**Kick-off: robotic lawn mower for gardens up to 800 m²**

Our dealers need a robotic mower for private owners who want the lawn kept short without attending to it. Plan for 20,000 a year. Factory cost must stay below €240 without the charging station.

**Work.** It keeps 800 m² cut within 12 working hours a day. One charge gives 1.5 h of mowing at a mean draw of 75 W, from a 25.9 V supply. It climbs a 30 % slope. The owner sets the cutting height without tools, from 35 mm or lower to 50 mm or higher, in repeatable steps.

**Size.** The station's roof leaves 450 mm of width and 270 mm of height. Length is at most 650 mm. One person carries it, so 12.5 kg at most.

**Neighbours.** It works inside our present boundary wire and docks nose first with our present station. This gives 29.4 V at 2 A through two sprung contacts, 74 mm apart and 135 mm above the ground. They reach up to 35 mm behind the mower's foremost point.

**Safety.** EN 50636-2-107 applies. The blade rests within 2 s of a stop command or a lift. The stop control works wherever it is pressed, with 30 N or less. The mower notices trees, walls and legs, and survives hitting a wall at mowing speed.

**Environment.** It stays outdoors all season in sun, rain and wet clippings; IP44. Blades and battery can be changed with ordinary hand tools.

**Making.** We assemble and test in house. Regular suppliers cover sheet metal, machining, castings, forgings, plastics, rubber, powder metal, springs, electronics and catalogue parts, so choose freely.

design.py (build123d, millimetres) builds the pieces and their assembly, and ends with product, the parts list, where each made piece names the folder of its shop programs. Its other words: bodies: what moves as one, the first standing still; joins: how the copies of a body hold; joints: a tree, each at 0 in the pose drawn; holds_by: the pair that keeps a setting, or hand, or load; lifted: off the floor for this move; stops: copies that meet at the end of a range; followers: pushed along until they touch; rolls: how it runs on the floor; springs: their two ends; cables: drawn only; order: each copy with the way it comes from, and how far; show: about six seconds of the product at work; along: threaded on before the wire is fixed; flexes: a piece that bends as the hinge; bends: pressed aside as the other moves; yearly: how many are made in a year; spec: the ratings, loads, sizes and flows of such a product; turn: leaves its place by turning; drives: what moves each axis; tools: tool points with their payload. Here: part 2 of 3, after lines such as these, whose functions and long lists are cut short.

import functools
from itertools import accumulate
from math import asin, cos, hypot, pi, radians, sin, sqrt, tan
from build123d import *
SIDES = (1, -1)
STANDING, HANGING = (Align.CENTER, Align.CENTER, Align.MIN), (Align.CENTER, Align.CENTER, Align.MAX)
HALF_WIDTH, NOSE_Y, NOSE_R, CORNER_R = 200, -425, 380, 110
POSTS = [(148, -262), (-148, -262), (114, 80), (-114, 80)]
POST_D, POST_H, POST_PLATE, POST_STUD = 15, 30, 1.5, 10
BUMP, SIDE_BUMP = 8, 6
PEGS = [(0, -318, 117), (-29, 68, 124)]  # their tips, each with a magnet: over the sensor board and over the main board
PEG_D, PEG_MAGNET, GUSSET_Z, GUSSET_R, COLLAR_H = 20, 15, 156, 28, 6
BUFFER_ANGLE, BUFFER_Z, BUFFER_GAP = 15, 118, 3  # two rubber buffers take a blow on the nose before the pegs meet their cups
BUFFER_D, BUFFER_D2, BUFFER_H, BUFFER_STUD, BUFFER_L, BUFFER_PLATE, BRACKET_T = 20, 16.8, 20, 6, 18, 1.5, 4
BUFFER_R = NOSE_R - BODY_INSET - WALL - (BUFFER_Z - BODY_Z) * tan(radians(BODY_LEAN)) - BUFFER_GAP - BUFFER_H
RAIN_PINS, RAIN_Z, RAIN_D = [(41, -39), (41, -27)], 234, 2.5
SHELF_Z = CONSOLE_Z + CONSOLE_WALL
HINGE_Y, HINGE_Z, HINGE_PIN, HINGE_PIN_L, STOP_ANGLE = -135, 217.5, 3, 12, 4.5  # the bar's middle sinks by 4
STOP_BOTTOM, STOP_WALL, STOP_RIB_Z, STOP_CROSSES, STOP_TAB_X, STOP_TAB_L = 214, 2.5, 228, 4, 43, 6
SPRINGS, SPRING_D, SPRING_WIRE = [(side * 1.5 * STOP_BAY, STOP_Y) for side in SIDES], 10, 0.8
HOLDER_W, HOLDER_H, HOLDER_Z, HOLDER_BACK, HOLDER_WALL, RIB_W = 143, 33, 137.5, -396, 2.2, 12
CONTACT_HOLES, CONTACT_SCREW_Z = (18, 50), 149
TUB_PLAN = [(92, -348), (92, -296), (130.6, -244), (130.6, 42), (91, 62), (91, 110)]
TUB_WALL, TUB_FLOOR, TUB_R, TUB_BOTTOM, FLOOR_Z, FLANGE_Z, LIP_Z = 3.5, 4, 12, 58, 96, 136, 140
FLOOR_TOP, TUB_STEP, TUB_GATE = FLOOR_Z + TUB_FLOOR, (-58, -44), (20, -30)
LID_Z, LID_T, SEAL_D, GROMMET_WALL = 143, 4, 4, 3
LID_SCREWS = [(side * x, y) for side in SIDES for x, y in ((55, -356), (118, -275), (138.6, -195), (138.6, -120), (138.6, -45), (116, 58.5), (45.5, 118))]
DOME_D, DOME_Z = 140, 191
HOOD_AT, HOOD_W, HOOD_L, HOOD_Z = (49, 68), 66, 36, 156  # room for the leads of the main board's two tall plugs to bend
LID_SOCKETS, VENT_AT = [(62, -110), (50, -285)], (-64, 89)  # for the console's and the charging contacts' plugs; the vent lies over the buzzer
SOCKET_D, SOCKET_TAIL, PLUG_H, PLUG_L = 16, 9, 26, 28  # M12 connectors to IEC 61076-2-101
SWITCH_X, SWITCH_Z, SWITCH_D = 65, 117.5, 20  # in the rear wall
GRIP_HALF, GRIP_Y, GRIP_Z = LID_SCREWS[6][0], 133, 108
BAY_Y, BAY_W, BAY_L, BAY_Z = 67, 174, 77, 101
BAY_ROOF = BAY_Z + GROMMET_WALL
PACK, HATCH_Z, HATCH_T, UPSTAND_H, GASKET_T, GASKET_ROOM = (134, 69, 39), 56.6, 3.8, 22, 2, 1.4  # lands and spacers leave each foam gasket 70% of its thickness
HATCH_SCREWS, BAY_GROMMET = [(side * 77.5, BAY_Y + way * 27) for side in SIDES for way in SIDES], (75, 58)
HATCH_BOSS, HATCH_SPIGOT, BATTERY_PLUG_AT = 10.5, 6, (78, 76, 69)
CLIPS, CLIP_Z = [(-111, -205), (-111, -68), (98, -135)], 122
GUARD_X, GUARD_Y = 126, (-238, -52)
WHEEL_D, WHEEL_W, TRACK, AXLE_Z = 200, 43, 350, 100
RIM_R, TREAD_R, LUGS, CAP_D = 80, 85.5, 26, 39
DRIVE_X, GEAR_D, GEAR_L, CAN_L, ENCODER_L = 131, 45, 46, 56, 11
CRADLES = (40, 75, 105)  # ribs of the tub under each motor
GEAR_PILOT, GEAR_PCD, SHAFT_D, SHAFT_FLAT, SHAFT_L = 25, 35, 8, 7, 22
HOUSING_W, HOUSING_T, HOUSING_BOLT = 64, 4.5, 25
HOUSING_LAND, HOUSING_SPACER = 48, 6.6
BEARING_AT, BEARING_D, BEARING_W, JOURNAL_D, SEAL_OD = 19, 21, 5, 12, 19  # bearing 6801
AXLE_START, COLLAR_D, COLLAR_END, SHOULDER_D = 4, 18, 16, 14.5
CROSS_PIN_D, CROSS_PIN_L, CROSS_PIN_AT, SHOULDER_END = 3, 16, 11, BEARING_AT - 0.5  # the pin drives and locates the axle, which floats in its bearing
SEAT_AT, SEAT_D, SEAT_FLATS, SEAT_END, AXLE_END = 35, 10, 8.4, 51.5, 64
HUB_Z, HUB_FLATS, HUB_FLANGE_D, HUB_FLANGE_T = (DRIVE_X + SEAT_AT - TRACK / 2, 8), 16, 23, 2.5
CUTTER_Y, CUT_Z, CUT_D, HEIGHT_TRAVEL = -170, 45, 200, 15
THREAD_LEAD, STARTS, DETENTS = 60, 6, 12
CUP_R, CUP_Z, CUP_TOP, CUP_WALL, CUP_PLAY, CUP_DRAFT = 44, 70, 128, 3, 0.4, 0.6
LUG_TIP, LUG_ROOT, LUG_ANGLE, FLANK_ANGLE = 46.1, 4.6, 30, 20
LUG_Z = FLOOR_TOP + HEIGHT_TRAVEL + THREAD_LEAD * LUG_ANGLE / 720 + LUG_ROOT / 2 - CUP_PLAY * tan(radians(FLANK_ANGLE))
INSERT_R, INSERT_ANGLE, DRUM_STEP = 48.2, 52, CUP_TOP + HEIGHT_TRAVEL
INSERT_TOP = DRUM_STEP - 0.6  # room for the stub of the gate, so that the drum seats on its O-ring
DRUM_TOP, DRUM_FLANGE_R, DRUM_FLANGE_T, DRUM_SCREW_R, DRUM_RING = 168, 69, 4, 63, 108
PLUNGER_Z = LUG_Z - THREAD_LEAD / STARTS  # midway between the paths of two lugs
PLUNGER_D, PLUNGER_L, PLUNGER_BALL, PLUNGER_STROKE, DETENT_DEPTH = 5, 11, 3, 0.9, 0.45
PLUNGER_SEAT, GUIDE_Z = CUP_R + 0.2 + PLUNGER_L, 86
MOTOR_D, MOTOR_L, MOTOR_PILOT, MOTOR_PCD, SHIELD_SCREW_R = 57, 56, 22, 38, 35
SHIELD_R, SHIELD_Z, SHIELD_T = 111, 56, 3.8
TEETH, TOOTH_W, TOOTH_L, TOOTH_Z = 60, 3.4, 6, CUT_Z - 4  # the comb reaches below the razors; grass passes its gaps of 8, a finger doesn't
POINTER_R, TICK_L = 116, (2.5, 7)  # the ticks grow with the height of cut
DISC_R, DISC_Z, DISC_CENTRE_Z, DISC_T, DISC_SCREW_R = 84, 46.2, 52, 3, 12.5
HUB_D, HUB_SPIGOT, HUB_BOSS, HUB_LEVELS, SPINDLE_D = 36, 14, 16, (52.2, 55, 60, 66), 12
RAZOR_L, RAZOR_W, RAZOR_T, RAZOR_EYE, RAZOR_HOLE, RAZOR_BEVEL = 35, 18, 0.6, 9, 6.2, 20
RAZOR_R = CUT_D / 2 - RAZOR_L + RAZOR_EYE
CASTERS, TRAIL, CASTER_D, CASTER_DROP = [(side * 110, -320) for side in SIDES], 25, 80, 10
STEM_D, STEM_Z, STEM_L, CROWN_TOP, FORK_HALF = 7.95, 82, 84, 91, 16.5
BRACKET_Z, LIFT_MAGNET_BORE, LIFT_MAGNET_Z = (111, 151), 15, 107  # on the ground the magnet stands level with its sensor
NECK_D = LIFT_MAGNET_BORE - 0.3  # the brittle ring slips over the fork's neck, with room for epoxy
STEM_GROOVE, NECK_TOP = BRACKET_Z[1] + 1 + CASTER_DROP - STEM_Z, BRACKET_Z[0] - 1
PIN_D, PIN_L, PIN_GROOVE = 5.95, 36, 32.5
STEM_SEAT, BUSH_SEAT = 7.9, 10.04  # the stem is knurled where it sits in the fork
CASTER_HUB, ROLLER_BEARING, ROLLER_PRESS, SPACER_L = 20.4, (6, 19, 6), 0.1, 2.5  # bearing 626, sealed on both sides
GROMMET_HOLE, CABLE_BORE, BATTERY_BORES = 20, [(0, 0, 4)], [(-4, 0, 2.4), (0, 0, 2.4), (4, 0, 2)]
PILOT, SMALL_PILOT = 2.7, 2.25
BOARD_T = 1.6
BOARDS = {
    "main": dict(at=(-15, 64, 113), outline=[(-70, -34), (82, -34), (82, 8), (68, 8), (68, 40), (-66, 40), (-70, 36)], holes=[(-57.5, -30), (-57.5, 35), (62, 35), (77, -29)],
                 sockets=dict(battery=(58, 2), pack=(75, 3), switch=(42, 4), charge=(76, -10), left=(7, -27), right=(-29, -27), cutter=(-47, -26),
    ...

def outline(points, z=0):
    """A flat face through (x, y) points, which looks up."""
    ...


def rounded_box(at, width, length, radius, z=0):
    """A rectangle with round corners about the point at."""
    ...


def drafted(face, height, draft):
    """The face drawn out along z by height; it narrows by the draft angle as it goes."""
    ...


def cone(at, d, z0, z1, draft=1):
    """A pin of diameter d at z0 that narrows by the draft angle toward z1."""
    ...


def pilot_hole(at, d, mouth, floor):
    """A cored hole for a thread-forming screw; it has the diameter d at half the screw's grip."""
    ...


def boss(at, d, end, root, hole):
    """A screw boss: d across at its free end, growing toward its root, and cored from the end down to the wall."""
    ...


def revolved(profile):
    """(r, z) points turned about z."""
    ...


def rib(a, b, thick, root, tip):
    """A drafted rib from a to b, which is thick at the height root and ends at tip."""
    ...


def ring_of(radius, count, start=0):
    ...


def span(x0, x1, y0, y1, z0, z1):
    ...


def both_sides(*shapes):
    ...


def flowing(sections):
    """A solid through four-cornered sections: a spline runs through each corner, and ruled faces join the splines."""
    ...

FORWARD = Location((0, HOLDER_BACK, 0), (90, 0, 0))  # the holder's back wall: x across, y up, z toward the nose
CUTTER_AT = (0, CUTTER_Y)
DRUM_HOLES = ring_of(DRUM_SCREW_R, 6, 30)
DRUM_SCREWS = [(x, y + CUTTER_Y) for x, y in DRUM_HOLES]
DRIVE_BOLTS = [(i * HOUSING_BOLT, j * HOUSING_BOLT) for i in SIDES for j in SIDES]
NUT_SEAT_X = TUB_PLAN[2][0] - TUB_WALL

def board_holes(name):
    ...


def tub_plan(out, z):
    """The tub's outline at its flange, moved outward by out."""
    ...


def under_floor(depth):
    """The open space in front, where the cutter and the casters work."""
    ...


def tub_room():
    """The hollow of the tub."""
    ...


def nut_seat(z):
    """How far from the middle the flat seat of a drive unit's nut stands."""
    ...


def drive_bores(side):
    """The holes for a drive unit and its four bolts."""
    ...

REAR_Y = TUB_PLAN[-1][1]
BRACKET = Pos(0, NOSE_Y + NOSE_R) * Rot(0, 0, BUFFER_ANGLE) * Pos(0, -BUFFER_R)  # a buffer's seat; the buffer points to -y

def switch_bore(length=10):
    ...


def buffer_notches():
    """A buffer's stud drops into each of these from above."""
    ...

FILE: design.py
def make_tub():
    under = FLANGE_Z - TUB_WALL
    with BuildPart() as tub:
        add(drafted(tub_plan(0, FLANGE_Z), TUB_BOTTOM - FLANGE_Z, 1))
        add(under_floor(0), mode=Mode.SUBTRACT)
        add(drafted(tub_plan(0, FLANGE_Z), LIP_Z - FLANGE_Z, 1))
        with BuildSketch(Plane.XY.offset(under)) as flange:
            add(tub_plan(5, 0))
            with Locations(*LID_SCREWS):
                Circle(6.5)
            with Locations(*CASTERS, *POSTS):
                Circle(11)
            add(rounded_box((0, (REAR_Y + GRIP_Y - 4) / 2), 2 * GRIP_HALF + 3.4, GRIP_Y - REAR_Y + 4, 1))
            for side in SIDES:
                for corners in ([(90, -331), (110, -330.5), (120.5, -320), (132, -290), (155, -270), (158.5, -262), (134, -225), (90, -250)], [(90, 50), (133, 45), (124.5, 80), (114, 90.5), (90, 97)]):
                    add(outline([(side * x, y) for x, y in corners]))
        extrude(amount=TUB_WALL, dir=(0, 0, 1))
        # Under the flange: screw bosses, caster brackets, ribs under the post ears, and the pads for the drive units
        add([cone(at, 8, under, under - 10) for at in LID_SCREWS])
        add([cone(at, 17, root, end, 0.7) for at in CASTERS for root, end in zip((under, FLANGE_Z), BRACKET_Z)])
        x, y = CASTERS[0]
        add(both_sides(*[rib((TUB_PLAN[0][0] - 1.6, y + dy), (x - 6, y + 0.3 * dy), 2.8, under, BRACKET_Z[0] + 2) for dy in (-10, 10)]))
        add(both_sides(rib((129, -243), (150, -253), 2.4, under, under - 12), rib((106, -275), (141, -270), 2.4, under, under - 9), rib((89, 71), (122, 71), 2.4, under, under - 12), rib((89, 89), (116, 89), 2.4, under, under - 12)))
        pad = rounded_box((0, AXLE_Z + 1), HOUSING_W + 2, HOUSING_W + 4, 4)
        add(both_sides(drafted(pad, 3, 0).moved(Location(Plane.YZ.offset(DRIVE_X - 3)))))
        # The carrying grip, open below, and the buffers' brackets, whose cheeks keep the nuts from turning
        lip = rib((-GRIP_HALF - 1, GRIP_Y - 1.9), (GRIP_HALF + 1, GRIP_Y - 1.9), TUB_WALL, under, GRIP_Z)
        add([lip.fillet(1.2, lip.edges().group_by(Axis.Z)[0].filter_by(Axis.X)), *both_sides(rib((GRIP_HALF, REAR_Y - 2), (GRIP_HALF, GRIP_Y - 1.5), 2.8, under, GRIP_Z + 2))])
        low, half = BUFFER_Z - BUFFER_D / 2 - 2, BUFFER_D / 2 + 1
        bracket = [rib((-half, BRACKET_T / 2), (half, BRACKET_T / 2), BRACKET_T + 0.38, FLANGE_Z, low), *(rib((side * 6.75, BRACKET_T / 2), (side * 6.75, 36), 3.2, FLANGE_Z, low + 1) for side in SIDES)]
        add(both_sides(*(wall.moved(BRACKET) for wall in bracket)))
        # Under the floor: the collar that guides the cup, the drum's bosses, the finger guards, and a tick for each height of cut
        add(cone(CUTTER_AT, 2 * CUP_R + 7, FLOOR_Z, GUIDE_Z))
        add([cone(at, 7.5, FLOOR_Z, FLOOR_Z - 9.2) for at in DRUM_SCREWS])
        add(both_sides(rib((GUARD_X, GUARD_Y[0]), (GUARD_X, GUARD_Y[1]), 2.8, FLOOR_Z + 1, TUB_BOTTOM + 2)))
        for k in range(DETENTS // 2 + 1):
            length = TICK_L[0] + (TICK_L[1] - TICK_L[0]) * 2 * k / DETENTS
            add(rib((-POINTER_R, 0), (-POINTER_R - length, 0), 1.6, FLOOR_Z, FLOOR_Z + 0.6).moved(Pos(CUTTER_AT) * Rot(0, 0, 360 * k / DETENTS)), mode=Mode.SUBTRACT)
        add(cone(TUB_GATE, 9, TUB_BOTTOM, HATCH_Z, 10))  # the gate's pad
        add([tub_room(), cone(TUB_GATE, 14, TUB_BOTTOM + TUB_FLOOR, HATCH_Z + TUB_FLOOR - 0.4, 45)], mode=Mode.SUBTRACT)
        # Inside: ribs, bosses and the nuts' seats
        add([rib((x, y + CUTTER_Y), (x * far, y * far + CUTTER_Y), 2, FLOOR_TOP - 1, FLOOR_TOP + 5) for (x, y), far in zip(ring_of(DRUM_FLANGE_R + 2, 8), (1.8, 2, 1.5, 2, 1.8, 1.75, 1.8, 1.75))])
        motors = Solid.make_cylinder(GEAR_D / 2 + 0.2, 2 * DRIVE_X, Plane((-DRIVE_X, 0, AXLE_Z), z_dir=(1, 0, 0)))
        add([rib((side * x, TUB_STEP[0] + 6), (side * x, BAY_Y - BAY_L / 2 - 2), 2.8, TUB_BOTTOM + 2, AXLE_Z - 10).cut(motors, under_floor(TUB_FLOOR / 2)) for side in SIDES for x in CRADLES])
        for name in ("main", "cutter", "sensor"):
            z = BOARDS[name]["at"][2]
            root = BAY_Z + 2 if name == "main" else FLOOR_Z + 2
            add([cone(at, 6.5, z, root, -1) for at in board_holes(name)])
            add([pilot_hole(at, SMALL_PILOT, z, z - 8.6) for at in board_holes(name)], mode=Mode.SUBTRACT)
        add([boss(at, 7.5, CLIP_Z, FLOOR_Z + 1.5, PILOT) for at in CLIPS])
        add(both_sides(*[span(nut_seat(AXLE_Z + z), nut_seat(AXLE_Z + z) + 1.5, y - 5, y + 5, AXLE_Z + z - 7, AXLE_Z + z + 5) for y, z in DRIVE_BOLTS]))
        for y in (HOUSING_BOLT * side + 4.55 * k for side in SIDES for k in SIDES):  # cheeks that keep the lower nuts from turning
            add(both_sides(rib((NUT_SEAT_X - 5, y), (NUT_SEAT_X + 0.5, y), 2.2, TUB_BOTTOM + 2, AXLE_Z - HOUSING_BOLT + 3)))
        # The battery bay, open below
        add(drafted(rounded_box((0, BAY_Y), BAY_W, BAY_L, 8.5, TUB_BOTTOM), BAY_Z - TUB_BOTTOM, 0.7), mode=Mode.SUBTRACT)
        add([cone(at, HATCH_BOSS, TUB_BOTTOM, BAY_Z + 1, -0.6) for at in HATCH_SCREWS] + [cone(at, HATCH_SPIGOT, TUB_BOTTOM, HATCH_Z) for at in HATCH_SCREWS])  # the gasket seals round each spigot
        add([cone(at, 6.4, BAY_ROOF, HATCH_Z + 17, 0.7) for at in HATCH_SCREWS], mode=Mode.SUBTRACT)
        # Holes
        add([pilot_hole(at, PILOT, HATCH_Z, HATCH_Z + 14) for at in HATCH_SCREWS], mode=Mode.SUBTRACT)
        add([pilot_hole(at, PILOT, FLANGE_Z, FLANGE_Z - 11) for at in LID_SCREWS], mode=Mode.SUBTRACT)
        add([pilot_hole(at, PILOT, FLOOR_TOP, FLOOR_TOP - 10) for at in DRUM_SCREWS], mode=Mode.SUBTRACT)
        add([cone(at, 4.4, FLANGE_Z, under, 0) for at in POSTS], mode=Mode.SUBTRACT)
        for end, way in zip(BRACKET_Z, SIDES):
            add([hole for at in CASTERS for hole in (cone(at, BUSH_SEAT, end, end + 10 * way, 0), cone(at, 9.6, end, sum(BRACKET_Z) / 2, 0.7))], mode=Mode.SUBTRACT)
        add(cone(CUTTER_AT, 2 * (CUP_R + CUP_PLAY), FLOOR_TOP, GUIDE_Z - 1, -0.6), mode=Mode.SUBTRACT)
        add([switch_bore(), cone(BAY_GROMMET, GROMMET_HOLE, BAY_Z, BAY_ROOF, 0), *buffer_notches()], mode=Mode.SUBTRACT)
        add([hole for side in SIDES for hole in drive_bores(side)], mode=Mode.SUBTRACT)
    return tub.part


def lid_dome(depth):
    dome = cone(CUTTER_AT, DOME_D - 2 * depth, LID_Z, DOME_Z - depth, 6)
    return dome.fillet(12 - depth, dome.edges().group_by(Axis.Z)[-1])


def lid_hood(depth):
    """The hood over the two tall plugs (depth 0), or the room inside it, which also breaks the rib there."""
    base = LID_Z - 5 if depth else LID_Z
    hood = drafted(rounded_box(HOOD_AT, HOOD_W - 2 * depth, HOOD_L - 2 * depth, 10 - depth, base), HOOD_Z - depth - base, 2)
    return hood.fillet(6 - depth, hood.edges().group_by(Axis.Z)[-1])


def cup_plan(peg, out, z):
    return rounded_box(peg, PEG_D + 2 * (SIDE_BUMP + out) - 0.1, PEG_D + 2 * (BUMP + out) - 0.1, PEG_D / 2 + 4 + out, z)


def lid_cups(depth, top=LID_Z + LID_T):
    """The cups in which the shell's pegs move (depth 0), or their outsides; their walls end the bump travel."""
    return [drafted(cup_plan(peg, depth, peg[2] - 2 - depth), top - peg[2] + 2 + depth, -1.5) for peg in PEGS]


def make_lid():
    with BuildPart() as lid:
        add(drafted(tub_plan(3.8, FLANGE_Z), LID_Z + LID_T - FLANGE_Z, 1.5))
        with BuildSketch(Plane.XY.offset(FLANGE_Z)):
            with Locations(*LID_SCREWS):
                Circle(6.5)
                Circle(1.9, mode=Mode.SUBTRACT)
        extrude(amount=3)
        add(drafted(tub_plan(1.2, FLANGE_Z), LID_Z - FLANGE_Z, 1), mode=Mode.SUBTRACT)
        add(drafted(tub_plan(-4.1, LID_Z), -4.5, 1) - drafted(tub_plan(-6, LID_Z - 4.5), 4.5, 1))  # inner wall of the seal's groove
        add([rib((-half, y), (half, y), 2, LID_Z + 1, LID_Z - 4) for y, half in ((-270, 105), (-70, 125), (5, 125), (70, 86))])
        add([rib((x, y0), (x, y1), 2, LID_Z + 1, LID_Z - 3.5) for x, y0, y1 in ((-80, -343, 105), (80, -343, 105), (0, -98, 105))])
        add([lid_dome(0), lid_hood(0), *lid_cups(2.8)])
        add([drafted(cup_plan(peg, 3.4, LID_Z + LID_T), COLLAR_H, 1.5) for peg in PEGS])  # collars keep the water on the lid out of the cups
        add([lid_dome(LID_T), lid_hood(LID_T), *lid_cups(0, LID_Z + LID_T + COLLAR_H)], mode=Mode.SUBTRACT)
        add([cone(at, SOCKET_D + 0.2, LID_Z, LID_Z + LID_T, 0) for at in LID_SOCKETS], mode=Mode.SUBTRACT)
        add([cone(VENT_AT, 10, LID_Z, LID_Z + LID_T, 0), cone(VENT_AT, 18, LID_Z + GROMMET_WALL, LID_Z + LID_T, -20)], mode=Mode.SUBTRACT)
    return lid.part


def make_lid_seal():
    path = tub_plan(-TUB_WALL / 2, 0).outer_wire()
    with BuildPart() as seal:
        with BuildSketch(Plane(path @ 0, z_dir=path % 0)):
            Circle(SEAL_D / 2)
        sweep(path=path)
    return seal.part


def make_battery_hatch():
    with BuildPart() as hatch:
        with BuildSketch(Plane.XY.offset(HATCH_Z)):
            with Locations((0, BAY_Y)):
                RectangleRounded(BAY_W + 9, BAY_L + 9, 12)
        extrude(amount=-HATCH_T, taper=1)
        ends = [rib((side * (PACK[0] / 2 + 1.1), BAY_Y + way * 5), (side * (PACK[0] / 2 + 1.1), BAY_Y + way * 22), 2.2, HATCH_Z, HATCH_Z + 11) for side in SIDES for way in SIDES]
        upstands = [rib((-PACK[0] / 2 - 2, y), (PACK[0] / 2 + 2, y), 2.6, HATCH_Z, HATCH_Z + UPSTAND_H) for y in (BAY_Y + way * (PACK[1] / 2 + 1.5) for way in SIDES)]  # they keep the hatch flat on its gasket
        add(ends + upstands + [rib((-PACK[0] / 2 - 1, BAY_Y + y), (PACK[0] / 2 + 1, BAY_Y + y), 2, HATCH_Z, TUB_BOTTOM + 0.5) for y in (-26, -9, 9, 26)])
        add([cone(at, 3.8, HATCH_Z, HATCH_Z - HATCH_T, 0) for at in HATCH_SCREWS], mode=Mode.SUBTRACT)
    return hatch.part


HATCH_GASKET = ((BAY_W + 8, BAY_L + 8, 12), (PACK[0] + 8, BAY_L - 1.4, 3))  # outside and inside: width, length, radius
HATCH_GASKET_HOLES = [(x, y - BAY_Y) for x, y in HATCH_SCREWS]
BATTERY_PAD, PAD_T, PAD_Y = (120, 14, 3), 5, 22  # two strips; the pack's leads lie between them


def make_hatch_gasket():
    with BuildPart() as gasket:
        with BuildSketch():
            RectangleRounded(*HATCH_GASKET[0])
            RectangleRounded(*HATCH_GASKET[1], mode=Mode.SUBTRACT)
            with Locations(*HATCH_GASKET_HOLES):
                Circle(HATCH_SPIGOT / 2 + 0.1, mode=Mode.SUBTRACT)
        extrude(amount=GASKET_T)
    return gasket.part


def make_battery_pad():
    with BuildPart() as pad:
        with BuildSketch():
            RectangleRounded(*BATTERY_PAD)
        extrude(amount=PAD_T)
    return pad.part


def board(name):
    with BuildPart() as bare:
        with BuildSketch():
            add(outline(BOARDS[name]["outline"]))
            with Locations(*BOARDS[name]["holes"]):
                Circle(1.6, mode=Mode.SUBTRACT)
            if name == "display":
                with Locations(*RAIN_PINS):
                    Circle(RAIN_D / 2 + 0.1, mode=Mode.SUBTRACT)
        extrude(amount=BOARD_T)
    return bare.part


def make_main_board():
    return board("main")


def make_cutter_board():
    return board("cutter")


def make_sensor_board():
    return board("sensor")


def make_display_board():
    return board("display")


# ---------------------------------------------------------------- drive units and wheels; z is the axle, pointing outward

BEARING_SEAT = BEARING_D - 0.04
HOUSING_GASKET = (HOUSING_W - 1, HOUSING_W - 1, 5.5)


def make_bearing_housing(stock=0):
    """stock: what the moulding leaves in the bearing's seat for the boring head."""
    seat_end, r, seat = BEARING_AT + BEARING_W, BEARING_D / 2, BEARING_SEAT / 2 - stock
    with BuildPart() as housing:
        with BuildSketch(Plane.XY.offset(GASKET_ROOM)):
            RectangleRounded(HOUSING_W, HOUSING_W, 6)
        extrude(amount=HOUSING_T - GASKET_ROOM, taper=1)
        add([cone((0, 0), HOUSING_LAND, GASKET_ROOM, 0), *(cone(at, HOUSING_SPACER, GASKET_ROOM, 0) for at in DRIVE_BOLTS)])
        add(revolved([(0, HOUSING_T), (r + 3.3, HOUSING_T), (r + 3, seat_end), (r + 1.8, seat_end + 8), (0, seat_end + 8)]))
        gussets = [rib((x * 0.35, y * 0.35), (x * 0.85, y * 0.85), 2.4, HOUSING_T, seat_end) for x, y in DRIVE_BOLTS]
        add([gusset & revolved([(0, HOUSING_T), (29, HOUSING_T), (29, HOUSING_T + 1), (r + 3.5, seat_end - 2), (0, seat_end - 2)]) for gusset in gussets])
        bore = [(0, 0), (GEAR_PILOT / 2 + 0.5, 0), (GEAR_PILOT / 2 + 0.05, 0.5), (GEAR_PILOT / 2 + 0.05, 2.6), (r + 0.6, 2.8), (r + 0.4, BEARING_AT - 0.5),
                (seat, BEARING_AT + stock), (seat - stock / 4, seat_end), (SEAL_OD / 2 + 0.3, seat_end), (SEAL_OD / 2 + 0.02, seat_end + 0.5), (SEAL_OD / 2 - 0.04, seat_end + 5.6), (6.6, seat_end + 5.6), (6.6, seat_end + 8), (0, seat_end + 8)]
        add(revolved(bore), mode=Mode.SUBTRACT)
        with BuildSketch():
            with Locations(*DRIVE_BOLTS, *ring_of(GEAR_PCD / 2, 4)):
                Circle(2.15)
        extrude(amount=HOUSING_T, mode=Mode.SUBTRACT)
    return housing.part


def make_housing_gasket():
    with BuildPart() as gasket:
        with BuildSketch():
            RectangleRounded(*HOUSING_GASKET)
            Circle(HOUSING_LAND / 2 + 0.3, mode=Mode.SUBTRACT)
            with Locations(*DRIVE_BOLTS):
                Circle(HOUSING_SPACER / 2 + 0.2, mode=Mode.SUBTRACT)
        extrude(amount=GASKET_T)
    return gasket.part


AXLE_BORE, RELIEF_D, RELIEF_W = 20, 6.2, 2
AXLE_PROFILE = [(COLLAR_D / 2 - 0.5, AXLE_START), (COLLAR_D / 2, AXLE_START + 0.5), (COLLAR_D / 2, COLLAR_END), (SHOULDER_D / 2, COLLAR_END), (SHOULDER_D / 2, SHOULDER_END),
                (JOURNAL_D / 2, SHOULDER_END), (JOURNAL_D / 2, SEAT_AT - 1.2), (JOURNAL_D / 2 - 0.4, SEAT_AT), (SEAT_D / 2, SEAT_AT), (SEAT_D / 2, SEAT_END - 0.5), (SEAT_D / 2 - 0.5, SEAT_END),
                (RELIEF_D / 2, SEAT_END), (RELIEF_D / 2, SEAT_END + RELIEF_W), (4, SEAT_END + RELIEF_W), (4, AXLE_END - 0.9), (3.1, AXLE_END)]


def cross_hole():
    return Solid.make_cylinder(CROSS_PIN_D / 2, 2 * COLLAR_D, Plane((-COLLAR_D, 0, CROSS_PIN_AT), z_dir=(1, 0, 0)))


def make_axle():
    r, floor = SHAFT_D / 2 + 0.01, AXLE_START + AXLE_BORE
    with BuildPart() as axle:
        with BuildSketch(Plane.XZ):
            Polygon(*AXLE_PROFILE, (0, AXLE_END), (0, floor + 1.4), (r, floor), (r, AXLE_START + 0.4), (r + 0.4, AXLE_START), align=None)
        revolve(axis=Axis.Z)
        add(both_sides(span(SEAT_FLATS / 2, SEAT_D, -SEAT_D, SEAT_D, SEAT_AT, SEAT_END)), mode=Mode.SUBTRACT)
        add(cross_hole(), mode=Mode.SUBTRACT)
    return axle.part


WHEEL_HALF, WELL_R = WHEEL_W / 2 - 1, 17
WHEEL_WEB = [(0, 6.5), (WELL_R + 1.5, 6.5), (WELL_R + 1.7, 18), (24, 17.5), (40, 12), (RIM_R - 2, 12)]  # the middle of the web's wall


def hub_hexagon(z):
    return outline(ring_of(HUB_FLATS / 2 / cos(radians(30)), 6, 30), z)


def hub_bore(z):
    """The bore for the axle's seat, with its two flats."""
    return Face(Wire.make_circle(SEAT_D / 2 + 0.03, Plane.XY.offset(z))) & rounded_box((0, 0), SEAT_FLATS + 0.06, 2 * SEAT_D, 0, z)


def make_wheel_hub():
    """It is moulded into the wheel, so that nut and flats bear on metal."""
    low, top = HUB_Z
    with BuildPart() as hub:
        with Locations((0, 0, low)):
            Cylinder(HUB_FLANGE_D / 2, HUB_FLANGE_T, align=STANDING)
        extrude(hub_hexagon(low), amount=top - low, dir=(0, 0, 1))
        extrude(hub_bore(low), amount=top - low, dir=(0, 0, 1), mode=Mode.SUBTRACT)
    return hub.part


def make_wheel():
    low, top = HUB_Z[0] + HUB_FLANGE_T, HUB_Z[1]
    with BuildPart() as wheel:
        with BuildSketch(Plane.XZ):
            Polygon((0, low), (11.8, low), (12, 4.8), (WELL_R + 3, 4.8), (WELL_R + 3.3, 15.6), (23.6, 15.6), (39.6, 10), (RIM_R - 4, 10), (RIM_R - 3.2, -WHEEL_HALF), (RIM_R, -WHEEL_HALF),
                    (RIM_R - 0.5, WHEEL_HALF), (RIM_R - 3.4, WHEEL_HALF), (RIM_R - 4, 14), (40.3, 14), (24.3, 19.5), (WELL_R + 0.2, 19.5), (WELL_R, top), (0, top), align=None)
        revolve(axis=Axis.Z)
        spokes = revolved([(7, low + 1), (18, low + 1), (RIM_R - 2, 2 - WHEEL_HALF), *reversed(WHEEL_WEB[1:]), (7, 6.5)])
        add([rib((0, 0), at, 2.6, 19, -WHEEL_HALF) & spokes for at in ring_of(RIM_R, 10, 18)])
        add([revolved([(r - 1.5, 12), (r + 1.5, 12), (r + 1.2, -12), (r - 1.2, -12)]) for r in (46, 62)])
        add([rib((0.58 * x, 0.58 * y), (x, y), 2.6, 19, -WHEEL_HALF) & spokes for x, y in ring_of(RIM_R, 10)])
        extrude(hub_hexagon(low), amount=top - low, dir=(0, 0, 1), mode=Mode.SUBTRACT)
        with BuildSketch(Plane.XY.offset(4)):  # windows for the cap's hooks
            with Locations((WELL_R - 2.1, 0), (2.1 - WELL_R, 0)):
                Rectangle(3.4, 6.6)
        extrude(amount=top - 4, mode=Mode.SUBTRACT)
    return wheel.part


def make_tread():
    r, half, pitch = WHEEL_D / 2, WHEEL_W / 2, 360 / LUGS
    crown = revolved([(0, 0), (r, 0), (r - 0.3, 14), (r - 6, half), (0, half)])
    lug = drafted(outline([(TREAD_R - 2, -4.3), (r + 1, -2.3), (r + 1, 2.3), (TREAD_R - 2, 4.3)]), half, 1.2) & crown
    with BuildPart() as tread:
        with BuildSketch(Plane.XZ):
            Polygon((RIM_R, -WHEEL_HALF), (RIM_R, -half), (TREAD_R - 0.4, -half), (TREAD_R, 0), (TREAD_R - 0.4, half), (RIM_R - 0.5, half), (RIM_R - 0.5, WHEEL_HALF), align=None)
        revolve(axis=Axis.Z)
        add([lug.moved(Rot(0, 0, pitch * k)) for k in range(LUGS)] + [lug.moved(Rot(0, 0, pitch * (k + 0.5)) * Rot(180, 0, 0)) for k in range(LUGS)])
    return tread.part


CAP_Z, HOOK_X, HOOK_Z, HOOK_RAMP = 19.5, WELL_R - 0.5, 4.8, 0.4  # the ramp lets the cap be prised off


def make_wheel_cap():
    r = CAP_D / 2
    with BuildPart() as cap:
        with BuildSketch(Plane.XZ):
            Polygon((0, 21.4), (WELL_R - 2.4, 21), (WELL_R - 1.8, 16.5), (WELL_R - 0.2, 16.5), (WELL_R - 0.1, CAP_Z), (r, CAP_Z), (r - 0.2, 21), (r - 3, 22.8), (0, 23.4), align=None)
        revolve(axis=Axis.Z)
        for side in SIDES:
            hook = [(HOOK_X - 1.8, 21.5), (HOOK_X - 1.5, 1.7), (HOOK_X - 0.4, 1.7), (HOOK_X + 0.7, HOOK_Z - HOOK_RAMP - 0.4), (HOOK_X + 0.7, HOOK_Z - HOOK_RAMP), (HOOK_X, HOOK_Z), (HOOK_X, 21.5)]
            with BuildSketch(Plane.XZ):
                add(outline([(side * x, z) for x, z in hook]))
            extrude(amount=2.8, both=True)
    return cap.part


# ---------------------------------------------------------------- height unit and cutter; z is the spindle

def thread(z, first, last, inner, outer, play=0):
    """A length of the six-start thread between two angles; it passes the height z at the angle 0."""
    half = lambda r: LUG_ROOT / 2 + play - (r - CUP_R) * tan(radians(FLANK_ANGLE))
    sections = []
    for k in range(7):
        angle = first + (last - first) * k / 6
        point = lambda r, way: Vector(r * cos(radians(angle)), r * sin(radians(angle)), z + THREAD_LEAD * angle / 360 + way * half(r))
        sections.append([point(inner, -1), point(outer, -1), point(outer, 1), point(inner, 1)])
    return flowing(sections)


START_TURNS = [Rot(0, 0, 360 * (k + 0.5) / STARTS) for k in range(STARTS)]


def cup_radius(z):
    return CUP_R - (CUP_TOP - z) * tan(radians(CUP_DRAFT))


def make_motor_cup():
    floor = CUP_Z + CUP_WALL
    with BuildPart() as cup:
        with BuildSketch(Plane.XZ):
            Polygon((MOTOR_PILOT / 2 + 0.1, CUP_Z), (cup_radius(CUP_Z) - 1, CUP_Z), (cup_radius(CUP_Z + 1), CUP_Z + 1), (CUP_R, CUP_TOP), (CUP_R - CUP_WALL, CUP_TOP),
                    (cup_radius(floor) - CUP_WALL, floor), (MOTOR_PILOT / 2 + 0.1, floor), align=None)
        revolve(axis=Axis.Z)
        groove = Solid.make_cylinder(2, CUP_TOP, Plane((cup_radius(CUP_Z - 2) + 2 - DETENT_DEPTH, 0, CUP_Z - 2), z_dir=(sin(radians(CUP_DRAFT)), 0, cos(radians(CUP_DRAFT)))))
        add([groove.moved(Rot(0, 0, 360 * k / DETENTS)) for k in range(DETENTS)], mode=Mode.SUBTRACT)
        lug = thread(LUG_Z, -LUG_ANGLE / 2, LUG_ANGLE / 2, CUP_R - 0.8, LUG_TIP)
        add([lug.moved(turn) for turn in START_TURNS])
        add([cone(at, 7.5, floor - 1, floor + 10) for at in ring_of(SHIELD_SCREW_R, 3, 90)])
        add([pilot_hole(at, PILOT, CUP_Z, floor + 8) for at in ring_of(SHIELD_SCREW_R, 3, 90)], mode=Mode.SUBTRACT)
        add([cone(at, 4.3, CUP_Z, floor, 0) for at in ring_of(MOTOR_PCD / 2, 4, 45)], mode=Mode.SUBTRACT)
    return cup.part


def make_thread_insert():
    crest, pitch = CUP_R + 0.3, THREAD_LEAD / STARTS
    with BuildPart() as insert:
        with BuildSketch(Plane.XZ.rotated((0, 0, -INSERT_ANGLE / 2))):
            Polygon((crest, FLOOR_TOP + 0.25), (INSERT_R, FLOOR_TOP + 0.1), (INSERT_R - 0.35, INSERT_TOP), (crest, INSERT_TOP - 0.15), align=None)
        revolve(axis=Axis.Z, revolution_arc=INSERT_ANGLE)
        add([thread(LUG_Z + pitch * k, -30, 30, CUP_R - 1, LUG_TIP + 0.25, 0.2) for k in range(-2, 3)], mode=Mode.SUBTRACT)
    return insert.part


DRUM_ROOM = [(0, FLOOR_TOP), (INSERT_R + 0.7, FLOOR_TOP), (INSERT_R + 0.15, FLOOR_TOP + 0.6), (INSERT_R - 0.22, DRUM_STEP), (CUP_R - 2.5, DRUM_STEP), (CUP_R - 3, DRUM_TOP - 3), (0, DRUM_TOP - 3)]


def plunger_bores(d):
    return both_sides(Solid.make_cylinder(d / 2, PLUNGER_L + 2, Plane((PLUNGER_SEAT + 1, 0, PLUNGER_Z), x_dir=(0, 1, 0), z_dir=(-1, 0, 0))))


def plunger_corings():
    """The slots that core out the plungers' bosses from below."""
    return both_sides(drafted(rounded_box((PLUNGER_SEAT - 3.6, 0), 2.2, PLUNGER_D + 1, 0.5, FLOOR_TOP), PLUNGER_Z - PLUNGER_D / 2 - 1.7 - FLOOR_TOP, 1))


def make_drum(plunger_d=PLUNGER_D):
    flange, r = FLOOR_TOP + DRUM_FLANGE_T, INSERT_R + 3
    with BuildPart() as drum:
        with BuildSketch(Plane.XZ):
            Polygon((0, FLOOR_TOP), (DRUM_FLANGE_R, FLOOR_TOP), (DRUM_FLANGE_R - 0.07, flange), (r + 0.2, flange), (r - 0.3, DRUM_STEP + 3), (CUP_R + 0.4, DRUM_STEP + 3), (CUP_R, DRUM_TOP), (0, DRUM_TOP), align=None)
        revolve(axis=Axis.Z)
        reach = revolved([(r - 1.5, flange - 1), (DRUM_FLANGE_R - 2, flange - 1), (DRUM_FLANGE_R - 2, flange + 1), (r + 1, DRUM_STEP + 1), (r - 1.5, DRUM_STEP + 1)])
        add([rib((0, 0), at, 2.4, flange - 1, DRUM_STEP + 2) & reach for at in ring_of(DRUM_FLANGE_R, 12, 15)])
        add([revolved([(ring - 1, DRUM_TOP), (ring + 1, DRUM_TOP), (ring + 0.9, DRUM_TOP + 4), (ring - 0.9, DRUM_TOP + 4)]) for ring in (14, 28, CUP_R - 1.5)])
        add([rib((x / 3, y / 3), (x, y), 2, DRUM_TOP, DRUM_TOP + 3.5) for x, y in ring_of(CUP_R - 1.5, 12, 15)])
        seat = drafted(rounded_box((PLUNGER_SEAT, 0), 14, 2 * PLUNGER_D + 0.2, 0, flange - 1), PLUNGER_Z + PLUNGER_D - flange + 1, 0.6)
        add(both_sides(seat.fillet(3, seat.edges().group_by(Axis.Z)[-1].filter_by(Axis.X)) & span(0, PLUNGER_SEAT, -r, r, FLOOR_TOP, DRUM_STEP)))  # the plungers' heads stop on these bosses
        add(revolved(DRUM_ROOM), mode=Mode.SUBTRACT)
        key = outline([(CUP_R + 2.6, -2.9), (r - 1.5, -3.1), (r - 1.5, 3.1), (CUP_R + 2.6, 2.9)], DRUM_STEP + 1)
        ends = [FLOOR_TOP if k % (STARTS // 2) else PLUNGER_Z + PLUNGER_D for k in range(STARTS)]  # two of the keys between the inserts end above a plunger
        add([drafted(key, end - DRUM_STEP - 1, 0.5).moved(Rot(0, 0, 360 * k / STARTS)) for k, end in enumerate(ends)])
        add(revolved([(DRUM_RING / 2, FLOOR_TOP), (DRUM_RING / 2 + 2.7, FLOOR_TOP), (DRUM_RING / 2 + 2.7, FLOOR_TOP + 1.5), (DRUM_RING / 2, FLOOR_TOP + 1.5)]), mode=Mode.SUBTRACT)
        add([cone(at, 3.8, FLOOR_TOP, flange, 0) for at in DRUM_HOLES] + [cone((0, 0), GROMMET_HOLE, DRUM_TOP - 3, DRUM_TOP, 0), *plunger_bores(plunger_d), *plunger_corings()], mode=Mode.SUBTRACT)
    return drum.part


def make_shield():
    top, under = CUP_Z, CUP_Z - SHIELD_T
    with BuildPart() as shield:
        with BuildSketch(Plane.XZ):
            Polygon((HUB_BOSS / 2 + 0.8, top), (HUB_BOSS / 2 + 1, HUB_LEVELS[2] + 1.2), (HUB_BOSS / 2 + 3, HUB_LEVELS[2] + 1.2), (HUB_BOSS / 2 + 3.2, under), (SHIELD_R - 24, under),
                    (SHIELD_R - TOOTH_L - 0.3, SHIELD_Z), (SHIELD_R, SHIELD_Z), (SHIELD_R - 0.05, SHIELD_Z + 2.5), (SHIELD_R - 3.4, SHIELD_Z + 2.5), (SHIELD_R - 23, top), align=None)
        revolve(axis=Axis.Z)
        tooth = drafted(rounded_box((SHIELD_R - TOOTH_L / 2 - 0.1, 0), TOOTH_L, TOOTH_W, 1, SHIELD_Z), TOOTH_Z - SHIELD_Z, 1)
        add([tooth.moved(Rot(0, 0, 360 * k / TEETH)) for k in range(TEETH)])
        grips = revolved([(SHIELD_R - 23, top - 1), (SHIELD_R - 5, SHIELD_Z + 1), (SHIELD_R - 0.5, SHIELD_Z + 1), (SHIELD_R - 1, top - 5), (SHIELD_R - 7, top - 1)])
        add([rib((0, 0), at, 2.6, SHIELD_Z, top) & grips for at in ring_of(SHIELD_R, DETENTS)])  # finger grips, one for each detent
        add(drafted(outline([(-2.2, 4 - SHIELD_R), (-2.2, -SHIELD_R), (-0.7, -POINTER_R), (0.7, -POINTER_R), (2.2, -SHIELD_R), (2.2, 4 - SHIELD_R)], SHIELD_Z), top - 1 - SHIELD_Z, 0.6))  # the pointer
        with BuildSketch(Plane.XY.offset(under)):
            with Locations(*ring_of(MOTOR_PCD / 2, 4, 45)):
                Circle(4.3)
            with Locations(*ring_of(SHIELD_SCREW_R, 3, 90)):
                Circle(1.9)
        extrude(amount=SHIELD_T, mode=Mode.SUBTRACT)
    return shield.part


def d_hole(z):
    """The bore of a hub for a motor shaft of 8 with a flat at 7."""
    r, x = SHAFT_D / 2 + 0.02, SHAFT_FLAT - SHAFT_D / 2 + 0.02
    y = sqrt(r * r - x * x)
    return Face(Wire([Edge.make_three_point_arc((x, y, z), (-r, 0, z), (x, -y, z)), Edge.make_line((x, -y, z), (x, y, z))]))


def make_hub():
    with BuildPart() as hub:
        for d, z0, z1 in zip((HUB_SPIGOT, HUB_D, HUB_BOSS), HUB_LEVELS, HUB_LEVELS[1:]):
            with Locations((0, 0, z0)):
                Cylinder(d / 2, z1 - z0, align=STANDING)
        add(drafted(d_hole(HUB_LEVELS[0]), 20, 0), mode=Mode.SUBTRACT)
        with PolarLocations(DISC_SCREW_R, 3, 60):
            Cylinder(2, 100, align=STANDING, mode=Mode.SUBTRACT)  # M4
    return hub.part


def make_disc():
    with BuildPart() as disc:
        with BuildSketch(Plane.XZ):
            Polygon((HUB_SPIGOT / 2 + 0.05, DISC_CENTRE_Z), (30, DISC_CENTRE_Z), (60, DISC_Z), (DISC_R, DISC_Z), (DISC_R - 0.1, DISC_Z + 6), (DISC_R - 2.4, DISC_Z + 6), (DISC_R - 2.6, DISC_Z + DISC_T),
                    (60.3, DISC_Z + DISC_T), (30.3, DISC_CENTRE_Z + DISC_T), (HUB_SPIGOT / 2 + 0.05, DISC_CENTRE_Z + DISC_T), align=None)
        revolve(axis=Axis.Z)
        add([cone(at, 10.4, DISC_Z + 1, DISC_Z + 8) for at in ring_of(RAZOR_R, 3)])
        add([cone(at, 5, DISC_Z, DISC_Z + 8, 0) for at in ring_of(RAZOR_R, 3)], mode=Mode.SUBTRACT)
        add([cone(at, 4.3, DISC_CENTRE_Z, DISC_CENTRE_Z + DISC_T, 0) for at in ring_of(DISC_SCREW_R, 3, 60)], mode=Mode.SUBTRACT)
    return disc.part


def make_razor():
    half, bevel = RAZOR_W / 2, RAZOR_T / tan(radians(RAZOR_BEVEL))
    with BuildPart() as razor:
        with BuildSketch(Plane.YZ.offset(-RAZOR_EYE)):
            Polygon((-half, 0), (half, 0), (half - bevel, RAZOR_T), (bevel - half, RAZOR_T), align=None)
        extrude(amount=RAZOR_L)
        Hole(RAZOR_HOLE / 2)
    return razor.part


# ---------------------------------------------------------------- casters; the fork's z is its stem

def make_caster_fork():
    axle, under, eye = CASTER_D / 2, CROWN_TOP - 3, 9
    with BuildPart() as fork:
        with BuildSketch(Plane.YZ):
            with BuildLine():
                Polyline((TRAIL + eye, axle), (TRAIL + eye + 1, CROWN_TOP), (-16, CROWN_TOP), (-15.8, under - 6), (TRAIL - 0.8 * eye, axle - 0.6 * eye))
                ThreePointArc((TRAIL - 0.8 * eye, axle - 0.6 * eye), (TRAIL, axle - eye), (TRAIL + eye, axle))
            make_face()
        extrude(amount=20, both=True)
        add(drafted(rounded_box((0, 10), 2 * FORK_HALF, 80, 0, CROWN_TOP), -70, 0.5), mode=Mode.INTERSECT)
        add(drafted(rounded_box((0, 17), 2 * FORK_HALF - 7, 60, 0, 20), under - 20, 0.5), mode=Mode.SUBTRACT)
        add([cone((0, 0), NECK_D, NECK_TOP, CROWN_TOP, -0.7), cone((0, 0), NECK_D, under, STEM_Z), rib((-14, 0), (14, 0), 2.4, under, STEM_Z + 1)])
        add([rib((0, 0), at, 2.4, CROWN_TOP, LIFT_MAGNET_Z) for at in ring_of(14, 4)])  # the magnet lies on these ribs
        add(cone((0, 0), STEM_SEAT, STEM_Z, NECK_TOP, 0), mode=Mode.SUBTRACT)
        with BuildSketch(Plane.YZ):
            with Locations((TRAIL, axle)):
                Circle(PIN_D / 2 + 0.05)
        extrude(amount=20, both=True, mode=Mode.SUBTRACT)
    return fork.part


def make_caster_wheel():
    r, seat, end = CASTER_D / 2, (ROLLER_BEARING[1] - ROLLER_PRESS) / 2, CASTER_HUB / 2
    floor = end - ROLLER_BEARING[2]
    with BuildPart() as wheel:
        with BuildSketch(Plane.XZ):
            half = [(seat - 1, floor), (seat, floor), (seat, end - 0.4), (seat + 0.4, end), (seat + 2.7, end), (seat + 2.9, 1.5), (r - 3.9, 1.5), (r - 3.6, 11), (r - 1.6, 11)]
            with BuildLine():
                Polyline(*[(x, -z) for x, z in reversed(half)], (seat - 1.1, 0), *half)
                ThreePointArc((r - 1.6, 11), (r, 0), (r - 1.6, -11))
            make_face()
        revolve(axis=Axis.Z)
        add([rib((0.3 * x, 0.3 * y), (x, y), 2.2, 0, side * 9.5) for x, y in ring_of(r - 2.8, 8) for side in SIDES])
    return wheel.part


def headed_pin(d, length, head_d, head_h, groove_at, groove_d, groove_w):
    """A pin that stands on its head, with a groove for a DIN 6799 clip."""
    with BuildPart() as pin:
        Cylinder(d / 2, length, align=STANDING)
        chamfer(pin.edges().group_by(Axis.Z)[-1], 0.6)
        Cylinder(head_d / 2, head_h, align=HANGING)
        chamfer(pin.edges().group_by(Axis.Z)[0], 0.4)
        add(revolved([(groove_d / 2, groove_at), (d, groove_at), (d, groove_at + groove_w), (groove_d / 2, groove_at + groove_w)]), mode=Mode.SUBTRACT)
    return pin.part


STEM = (STEM_D, STEM_L, 12, 2.4, STEM_GROOVE, 7, 0.95)
CASTER_PIN = (PIN_D, PIN_L, 10, 2, PIN_GROOVE, 5, 0.75)


def make_caster_stem():
    return headed_pin(*STEM)


def make_caster_pin():
    return headed_pin(*CASTER_PIN)


# ---------------------------------------------------------------- bought parts

def round_part(*profile):
    """A part turned from (r, z) points."""
    with BuildPart() as part:
        with BuildSketch(Plane.XZ):
            Polygon(*profile, align=None)
        revolve(axis=Axis.Z)
    return part.part


def sleeve(bore, outside, z0, z1):
    return round_part((bore / 2, z0), (outside / 2, z0), (outside / 2, z1), (bore / 2, z1))

def pan_screw(d, length, head_d, head_h, point):
    """A pan head screw with a cross recess; point is the length of its tapered tip."""
    tip = d / 10 if point > 1 else d / 2 - point
    with BuildPart() as screw:
        with BuildSketch(Plane.XZ):
            Polygon((0, -length), (tip, -length), (d / 2, point - length), (d / 2, 0), (head_d / 2, 0), (head_d / 2, 0.55 * head_h), (0.32 * head_d, head_h), (0, head_h), align=None)
        revolve(axis=Axis.Z)
        with BuildSketch(Plane.XY.offset(head_h)):
            Rectangle(0.5 * head_d, 0.12 * head_d)
            Rectangle(0.12 * head_d, 0.5 * head_d)
        extrude(amount=-0.6 * head_h, mode=Mode.SUBTRACT)
    return screw.part


def socket_screw(profile, key, top, deep):
    with BuildPart() as screw:
        add(round_part(*profile))
        with BuildSketch(Plane.XY.offset(top)):
            RegularPolygon(key / 2, 6, major_radius=False)
        extrude(amount=-deep, mode=Mode.SUBTRACT)
    return screw.part


def cap_screw(length):
    return socket_screw([(0, -length), (1.55, -length), (2, 0.5 - length), (2, 0), (3.5, 0), (3.5, 3.6), (3.15, 4), (0, 4)], 3, 4, 2.2)


def nut(d, flats, height, collar=0):
    with BuildPart() as part:
        with BuildSketch():
            RegularPolygon(flats / 2, 6, major_radius=False)
        extrude(amount=height)
        if collar:
            Cylinder(0.46 * flats, collar, align=STANDING)
        Cylinder(d / 2, 30, mode=Mode.SUBTRACT)
    return part.part


def e_clip(groove, outside, thick):
    with BuildPart() as clip:
        with BuildSketch():
            Circle(outside / 2)
            Circle(groove / 2, mode=Mode.SUBTRACT)
            with Locations((outside / 2, 0)):
                Rectangle(outside, 0.82 * groove, mode=Mode.SUBTRACT)
        extrude(amount=thick)
    return clip.part


def o_ring(bore, cord):
    with BuildPart() as ring:
        Torus((bore + cord) / 2, cord / 2)
    return ring.part


def motor_shaft(length):
    """An 8 mm shaft, which points to +z from the motor's face."""
    with BuildPart() as shaft:
        with Locations((0, 0, -8)):
            Cylinder(SHAFT_D / 2, length + 8, align=STANDING)
        chamfer(shaft.edges().group_by(Axis.Z)[-1], 0.4)
    return shaft.part


GEARMOTOR_L = GEAR_L + CAN_L + ENCODER_L


def make_gearmotor():
    r = GEAR_D / 2
    with BuildPart() as motor:
        add(round_part((4.1, 2.5), (GEAR_PILOT / 2, 2.5), (GEAR_PILOT / 2, 0), (r - 0.4, 0), (r, -0.4), (r, -GEAR_L), (r - 0.6, -GEAR_L), (r - 0.6, -GEAR_L - 2), (r - 0.2, -GEAR_L - 2),
                       (r - 0.2, -GEAR_L - CAN_L), (r - 3, -GEAR_L - CAN_L), (r - 3.5, -GEARMOTOR_L), (0, -GEARMOTOR_L), (0, -8), (4.1, -8)))
        with PolarLocations(GEAR_PCD / 2, 4):
            Cylinder(2, 16, mode=Mode.SUBTRACT)
    return motor.part


def make_gearmotor_shaft():
    with BuildPart() as shaft:
        add(motor_shaft(SHAFT_L))
        add(cross_hole(), mode=Mode.SUBTRACT)
    return shaft.part


def make_cross_pin():
    with BuildPart() as pin:
        Cylinder(CROSS_PIN_D / 2, CROSS_PIN_L)
        chamfer(pin.edges().filter_by(GeomType.CIRCLE), 0.3)
        Hole(CROSS_PIN_D / 2 - 0.6)
        with Locations((0, -CROSS_PIN_D / 2)):
            Box(0.36, CROSS_PIN_D, CROSS_PIN_L, mode=Mode.SUBTRACT)
    return pin.part


CUTTER_SHAFT_L = CUP_Z + CUP_WALL - HUB_LEVELS[0] - 0.5


def make_cutter_motor():
    r, bore = MOTOR_D / 2, SPINDLE_D / 2 + 0.1
    with BuildPart() as motor:
        add(round_part((bore, 2), (MOTOR_PILOT / 2, 2), (MOTOR_PILOT / 2, 0), (r - 0.5, 0), (r, -0.5), (r, -10), (r - 0.7, -10), (r - 0.7, 12 - MOTOR_L), (r, 12 - MOTOR_L), (r, 2 - MOTOR_L),
                       (r - 2, -MOTOR_L), (0, -MOTOR_L), (0, -8), (bore, -8)))
        with PolarLocations(MOTOR_PCD / 2, 4, 45):
            Cylinder(2, 18, mode=Mode.SUBTRACT)
    return motor.part


def make_cutter_motor_shaft():
    shoulder = CUP_Z + CUP_WALL - HUB_LEVELS[3]  # the hub is drawn against it
    with BuildPart() as shaft:
        add([motor_shaft(CUTTER_SHAFT_L), cone((0, 0), SPINDLE_D, -8, shoulder, 0)])
        add(span(SHAFT_FLAT - SHAFT_D / 2, SHAFT_D, -SHAFT_D, SHAFT_D, shoulder, CUTTER_SHAFT_L), mode=Mode.SUBTRACT)
        with Locations((0, 0, CUTTER_SHAFT_L)):
            Cylinder(2, 12, align=HANGING, mode=Mode.SUBTRACT)
    return shaft.part


def make_battery():
    """Fourteen 18650 cells in two layers, with their protection board, in a shrunk sleeve."""
    with BuildPart() as pack:
        Box(*PACK, align=STANDING)
        fillet(pack.edges().filter_by(Axis.Y), 9)
    return pack.part


def make_spring():
    return sleeve(SPRING_D - 2 * SPRING_WIRE, SPRING_D, 0, STOP_RIB_Z - SHELF_Z)


def make_hinge_pin():
    with BuildPart() as pin:
        Cylinder(HINGE_PIN / 2, HINGE_PIN_L, align=STANDING)
        chamfer(pin.edges().filter_by(GeomType.CIRCLE), 0.3)
    return pin.part


def make_post_stud():
    """One end plate of a rubber post, with its stud."""
    return round_part((0, -POST_STUD), (1.5, -POST_STUD), (2, 0.5 - POST_STUD), (2, 0), (POST_D / 2 - 0.3, 0), (POST_D / 2 - 0.3, POST_PLATE), (0, POST_PLATE))


def make_post_rubber():
    return sleeve(0, POST_D, POST_PLATE, POST_H - POST_PLATE)


def make_flange_nut():
    with BuildPart() as part:
        add([nut(4, 7, 4.6), round_part((2, 0), (5, 0), (5, 0.8), (3.5, 1.5), (2, 1.5))])
    return part.part


def make_buffer_stud():
    with BuildPart() as stud:
        with Locations((0, 0, BUFFER_L / 2)):
            Cylinder(BUFFER_STUD / 2, BUFFER_L)
        chamfer(stud.edges().group_by(Axis.Z)[-1], BUFFER_STUD * 0.1)
        with Locations((0, 0, -BUFFER_PLATE / 2)):
            Cylinder(BUFFER_D / 2 - 1, BUFFER_PLATE)
    return stud.part


def make_buffer_foot():
    with BuildPart() as foot:
        with Locations((0, 0, -BUFFER_H / 2)):
            Cone(BUFFER_D2 / 2, BUFFER_D / 2, BUFFER_H)
        fillet(foot.edges().group_by(Axis.Z)[0], 0.06 * BUFFER_D)
        with Locations((0, 0, -BUFFER_PLATE / 2)):
            Cylinder(BUFFER_D / 2 - 1, BUFFER_PLATE, mode=Mode.SUBTRACT)  # rubber reaches round the plate's edge
    return foot.part


def make_seal_lip():
    """The rubber inside a bonded seal's steel ring; it stands out on both sides until the screw is tight."""
    return round_part((2.25, 0.3), (2.4, -0.15), (2.55, -0.15), (2.79, 0), (2.79, 1), (2.55, 1.15), (2.4, 1.15), (2.25, 0.7))


BATTERY_PLUG = (13.6, 5.2, 20)


def make_battery_plug():
    """An XT30 (2+2) plug in its socket."""
    with BuildPart() as plug:
        Box(*BATTERY_PLUG, align=STANDING)
        fillet(plug.edges().filter_by(Axis.Z).group_by(Axis.X)[0], 2.4)
    return plug.part


def make_plunger_body():
    r, bore, head = PLUNGER_D / 2, PLUNGER_BALL / 2 + 0.05, -PLUNGER_L - 2.6
    with BuildPart() as body:
        add(round_part((bore - 0.1, 0), (r - 0.5, 0), (r, -0.5), (r, -PLUNGER_L), (4.25, -PLUNGER_L), (4.25, head), (0, head), (0, -8), (bore, -8), (bore, -0.2), (bore - 0.1, -0.2)))
        with Locations((0, 0, head)):
            Box(10, 1.2, 2.6, mode=Mode.SUBTRACT)
    return body.part


def make_plunger_ball():
    with BuildPart() as ball:
        Sphere(PLUNGER_BALL / 2)
    return ball.part


def make_grommet(bores):
    """It snaps from above into a wall that lies from z = 0 up."""
    r = GROMMET_HOLE / 2
    with BuildPart() as grommet:
        add(round_part((0, -2.5), (r - 0.4, -2.5), (r + 0.7, -0.4), (r + 0.7, 0), (r, 0), (r, GROMMET_WALL), (r + 1.8, GROMMET_WALL), (r + 1.3, GROMMET_WALL + 1.8), (0, GROMMET_WALL + 1.8)))
        for x, y, d in bores:
            with Locations((x, y)):
                Hole(d / 2)
    return grommet.part


def make_lid_socket():
    """An M12 panel socket, fitted from under a wall that lies from z = 0 up; its flange holds an O-ring."""
    r = SOCKET_D / 2
    return round_part((0, -SOCKET_TAIL), (r, -SOCKET_TAIL), (r, -3), (r + 2.6, -3), (r + 2.6, 0), (r + 2, 0), (r + 2, -1.1), (r, -1.1), (r, 9.6), (r - 0.4, 10), (6, 10), (6, 1), (0, 1))


def make_lid_plug():
    """An angled M12 plug, as it stands in its socket; the lead leaves toward +y."""
    with BuildPart() as plug:
        add(round_part((0, 1.6), (5.5, 1.6), (6, 2.1), (6, 10), (7.5, 10), (7.5, 18), (6.5, 19), (6.5, PLUG_H + 5), (5.5, PLUG_H + 6), (0, PLUG_H + 6)))
        with BuildSketch(Plane.XZ):
            with Locations((0, PLUG_H)):
                Circle(4.8)
        extrude(amount=-PLUG_L, taper=2)
    return plug.part


def make_vent():
    return round_part((3, -3), (4.6, -3), (5.5, -0.4), (5.5, 0), (5, 0),
                      (5, GROMMET_WALL + 1.1), (7.4, GROMMET_WALL + 1.1), (7.4, GROMMET_WALL), (8.5, GROMMET_WALL), (8.5, 6.5), (7.5, 7.5), (0, 7.5), (0, 5), (3, 5))


def make_main_switch():
    """A sealed round rocker switch; it snaps into a wall that lies from z = 0 up."""
    r = SWITCH_D / 2
    with BuildPart() as switch:
        add(round_part((0, -4.5), (7.5, -3.5), (8.3, -2.4), (12.8, -2.4), (13.3, 0), (12.3, 0), (12.3, -1.1), (r - 0.1, -1.1),
                       (r - 0.1, TUB_WALL), (r + 0.7, TUB_WALL), (r + 0.7, TUB_WALL + 0.4), (r - 0.2, 8), (r - 0.2, 14), (0, 14)))
        with Locations((0, 3.5, 14), (0, -3.5, 14)):
            Box(4.8, 0.8, 8, align=STANDING)
    return switch.part


def make_ring_terminal():
    with BuildPart() as terminal:
        with BuildSketch():
            Circle(2.9)
            with Locations((0, -4)):
                Rectangle(3.6, 6)
            Circle(1.6, mode=Mode.SUBTRACT)
        extrude(amount=0.8)
        with BuildSketch(Plane.XZ.offset(6)):
            with Locations((0, 2.1)):
                Circle(2.1)
        extrude(amount=9)
    return terminal.part


def make_cable_clip():
    """A nylon P-clip; the screw passes at the origin, and the cable lies along y, 10 to the side."""
    with BuildPart() as clip:
        with BuildSketch(Plane.XZ):
            with Locations((-10, 3.2)):
                Circle(3.2)
            with Locations((-2.5, 1.2)):
                Rectangle(15, 2.4)
            with Locations((-10, 3.2)):
                Circle(2, mode=Mode.SUBTRACT)
        extrude(amount=5, both=True)
        Hole(2.1)
    return clip.part


LCD = (62, 22, 13)


def make_lcd():
    with BuildPart() as lcd:
        Box(*LCD, align=STANDING)
        with Locations((0, 0, LCD[2])):
            Box(LCD[0] - 5, LCD[1] - 4, 0.6, mode=Mode.SUBTRACT)
    return lcd.part


# ---------------------------------------------------------------- where things stand

def at_height(points, z, turn=(0, 0, 0)):
    return [Location((*point[:2], z), turn) for point in points]


DOWN = (180, 0, 0)
DRIVES = [Location(Plane((side * DRIVE_X, 0, AXLE_Z), x_dir=(0, side, 0), z_dir=(side, 0, 0))) for side in SIDES]  # left, right
WHEELS = [drive * Pos(0, 0, TRACK / 2 - DRIVE_X) for drive in DRIVES]
SPINDLE = Pos(*CUTTER_AT, 0)
CUTTER_MOTOR = SPINDLE * Location((0, 0, CUP_Z + CUP_WALL), DOWN)
RAZORS = [SPINDLE * Rot(0, 0, 120 * k) * Pos(RAZOR_R, 0, CUT_Z) for k in range(3)]
CASTER_AXLES = [Location(Plane((x, y + TRAIL, CASTER_D / 2), z_dir=(-x, 0, 0))) for x, y in CASTERS]
PIN_SEAT = FORK_HALF - 0.35
PLUNGERS = [Location(Plane((side * (PLUNGER_SEAT - PLUNGER_L), CUTTER_Y, PLUNGER_Z), x_dir=(0, 1, 0), z_dir=(-side, 0, 0))) for side in SIDES]
ROLLER_SEATS = [axle * turn * Pos(0, 0, CASTER_HUB / 2) for axle in CASTER_AXLES for turn in (Location(), Rot(*DOWN))]
BUFFERS = [Pos(0, NOSE_Y + NOSE_R) * Rot(0, 0, side * BUFFER_ANGLE) * Location((0, -BUFFER_R, BUFFER_Z), (90.6, 0, 0)) for side in SIDES]  # square to the bracket's drafted face
SWITCH = Location((SWITCH_X, REAR_Y - (FLANGE_Z - SWITCH_Z) * tan(radians(1)), SWITCH_Z), (89, 0, 90))
LID_PLUGS = [Location((*at, LID_Z), (0, 0, turn)) for at, turn in zip(LID_SOCKETS, (0, 90))]
DRIVE_SEALS = [drive * place for drive in DRIVES for place in at_height(ring_of(GEAR_PCD / 2, 4) + DRIVE_BOLTS, HOUSING_T)]
BALL_SUNK = PLUNGER_STROKE - (PLUNGER_SEAT - PLUNGER_L - cup_radius(PLUNGER_Z) + DETENT_DEPTH)
CONTACT_SCREWS = [FORWARD * Pos(side * x, CONTACT_SCREW_Z, 0) for x in CONTACT_HOLES for side in SIDES]
BEHIND_HOLDER = Location((0, 0, -HOLDER_WALL), (0, 180, 0))
PACK_Z = TUB_BOTTOM + 0.5


def board_screws(name):
    z = BOARDS[name]["at"][2]
    return at_height(board_holes(name), z, DOWN) if name == "display" else at_height(board_holes(name), z + BOARD_T)


if __name__ == "__main__":
    screw, board_screw, console_screw = pan_screw(3.5, 13, 6.6, 2.9, 2.8), pan_screw(2.9, 9.5, 5.5, 2.4, 2.3), pan_screw(2.9, 16, 5.5, 2.4, 2.3)
    m4x8, m4x10, m3x10, bolt, gear_screw = pan_screw(4, 8, 8, 3.1, 0.45), pan_screw(4, 10, 8, 3.1, 0.45), pan_screw(3, 10, 5.6, 2.4, 0.35), cap_screw(18), cap_screw(10)
    shoulder = DISC_Z - CUT_Z
    razor_screw = socket_screw([(0, -shoulder - 6), (1.6, -shoulder - 6), (2, -shoulder - 5.5), (2, -shoulder), (3, -shoulder), (3, 0), (5.5, 0), (5.5, 1.4), (4.5, 2.4), (0, 2.4)], 2.5, 2.4, 2)
    m4_nut, m8_nut, m3_nut, insert = nut(4, 7, 3.2, 5), nut(8, 13, 6.8, 9.2), nut(3, 5.5, 2.4, 4), sleeve(4, 5, -6, 0)
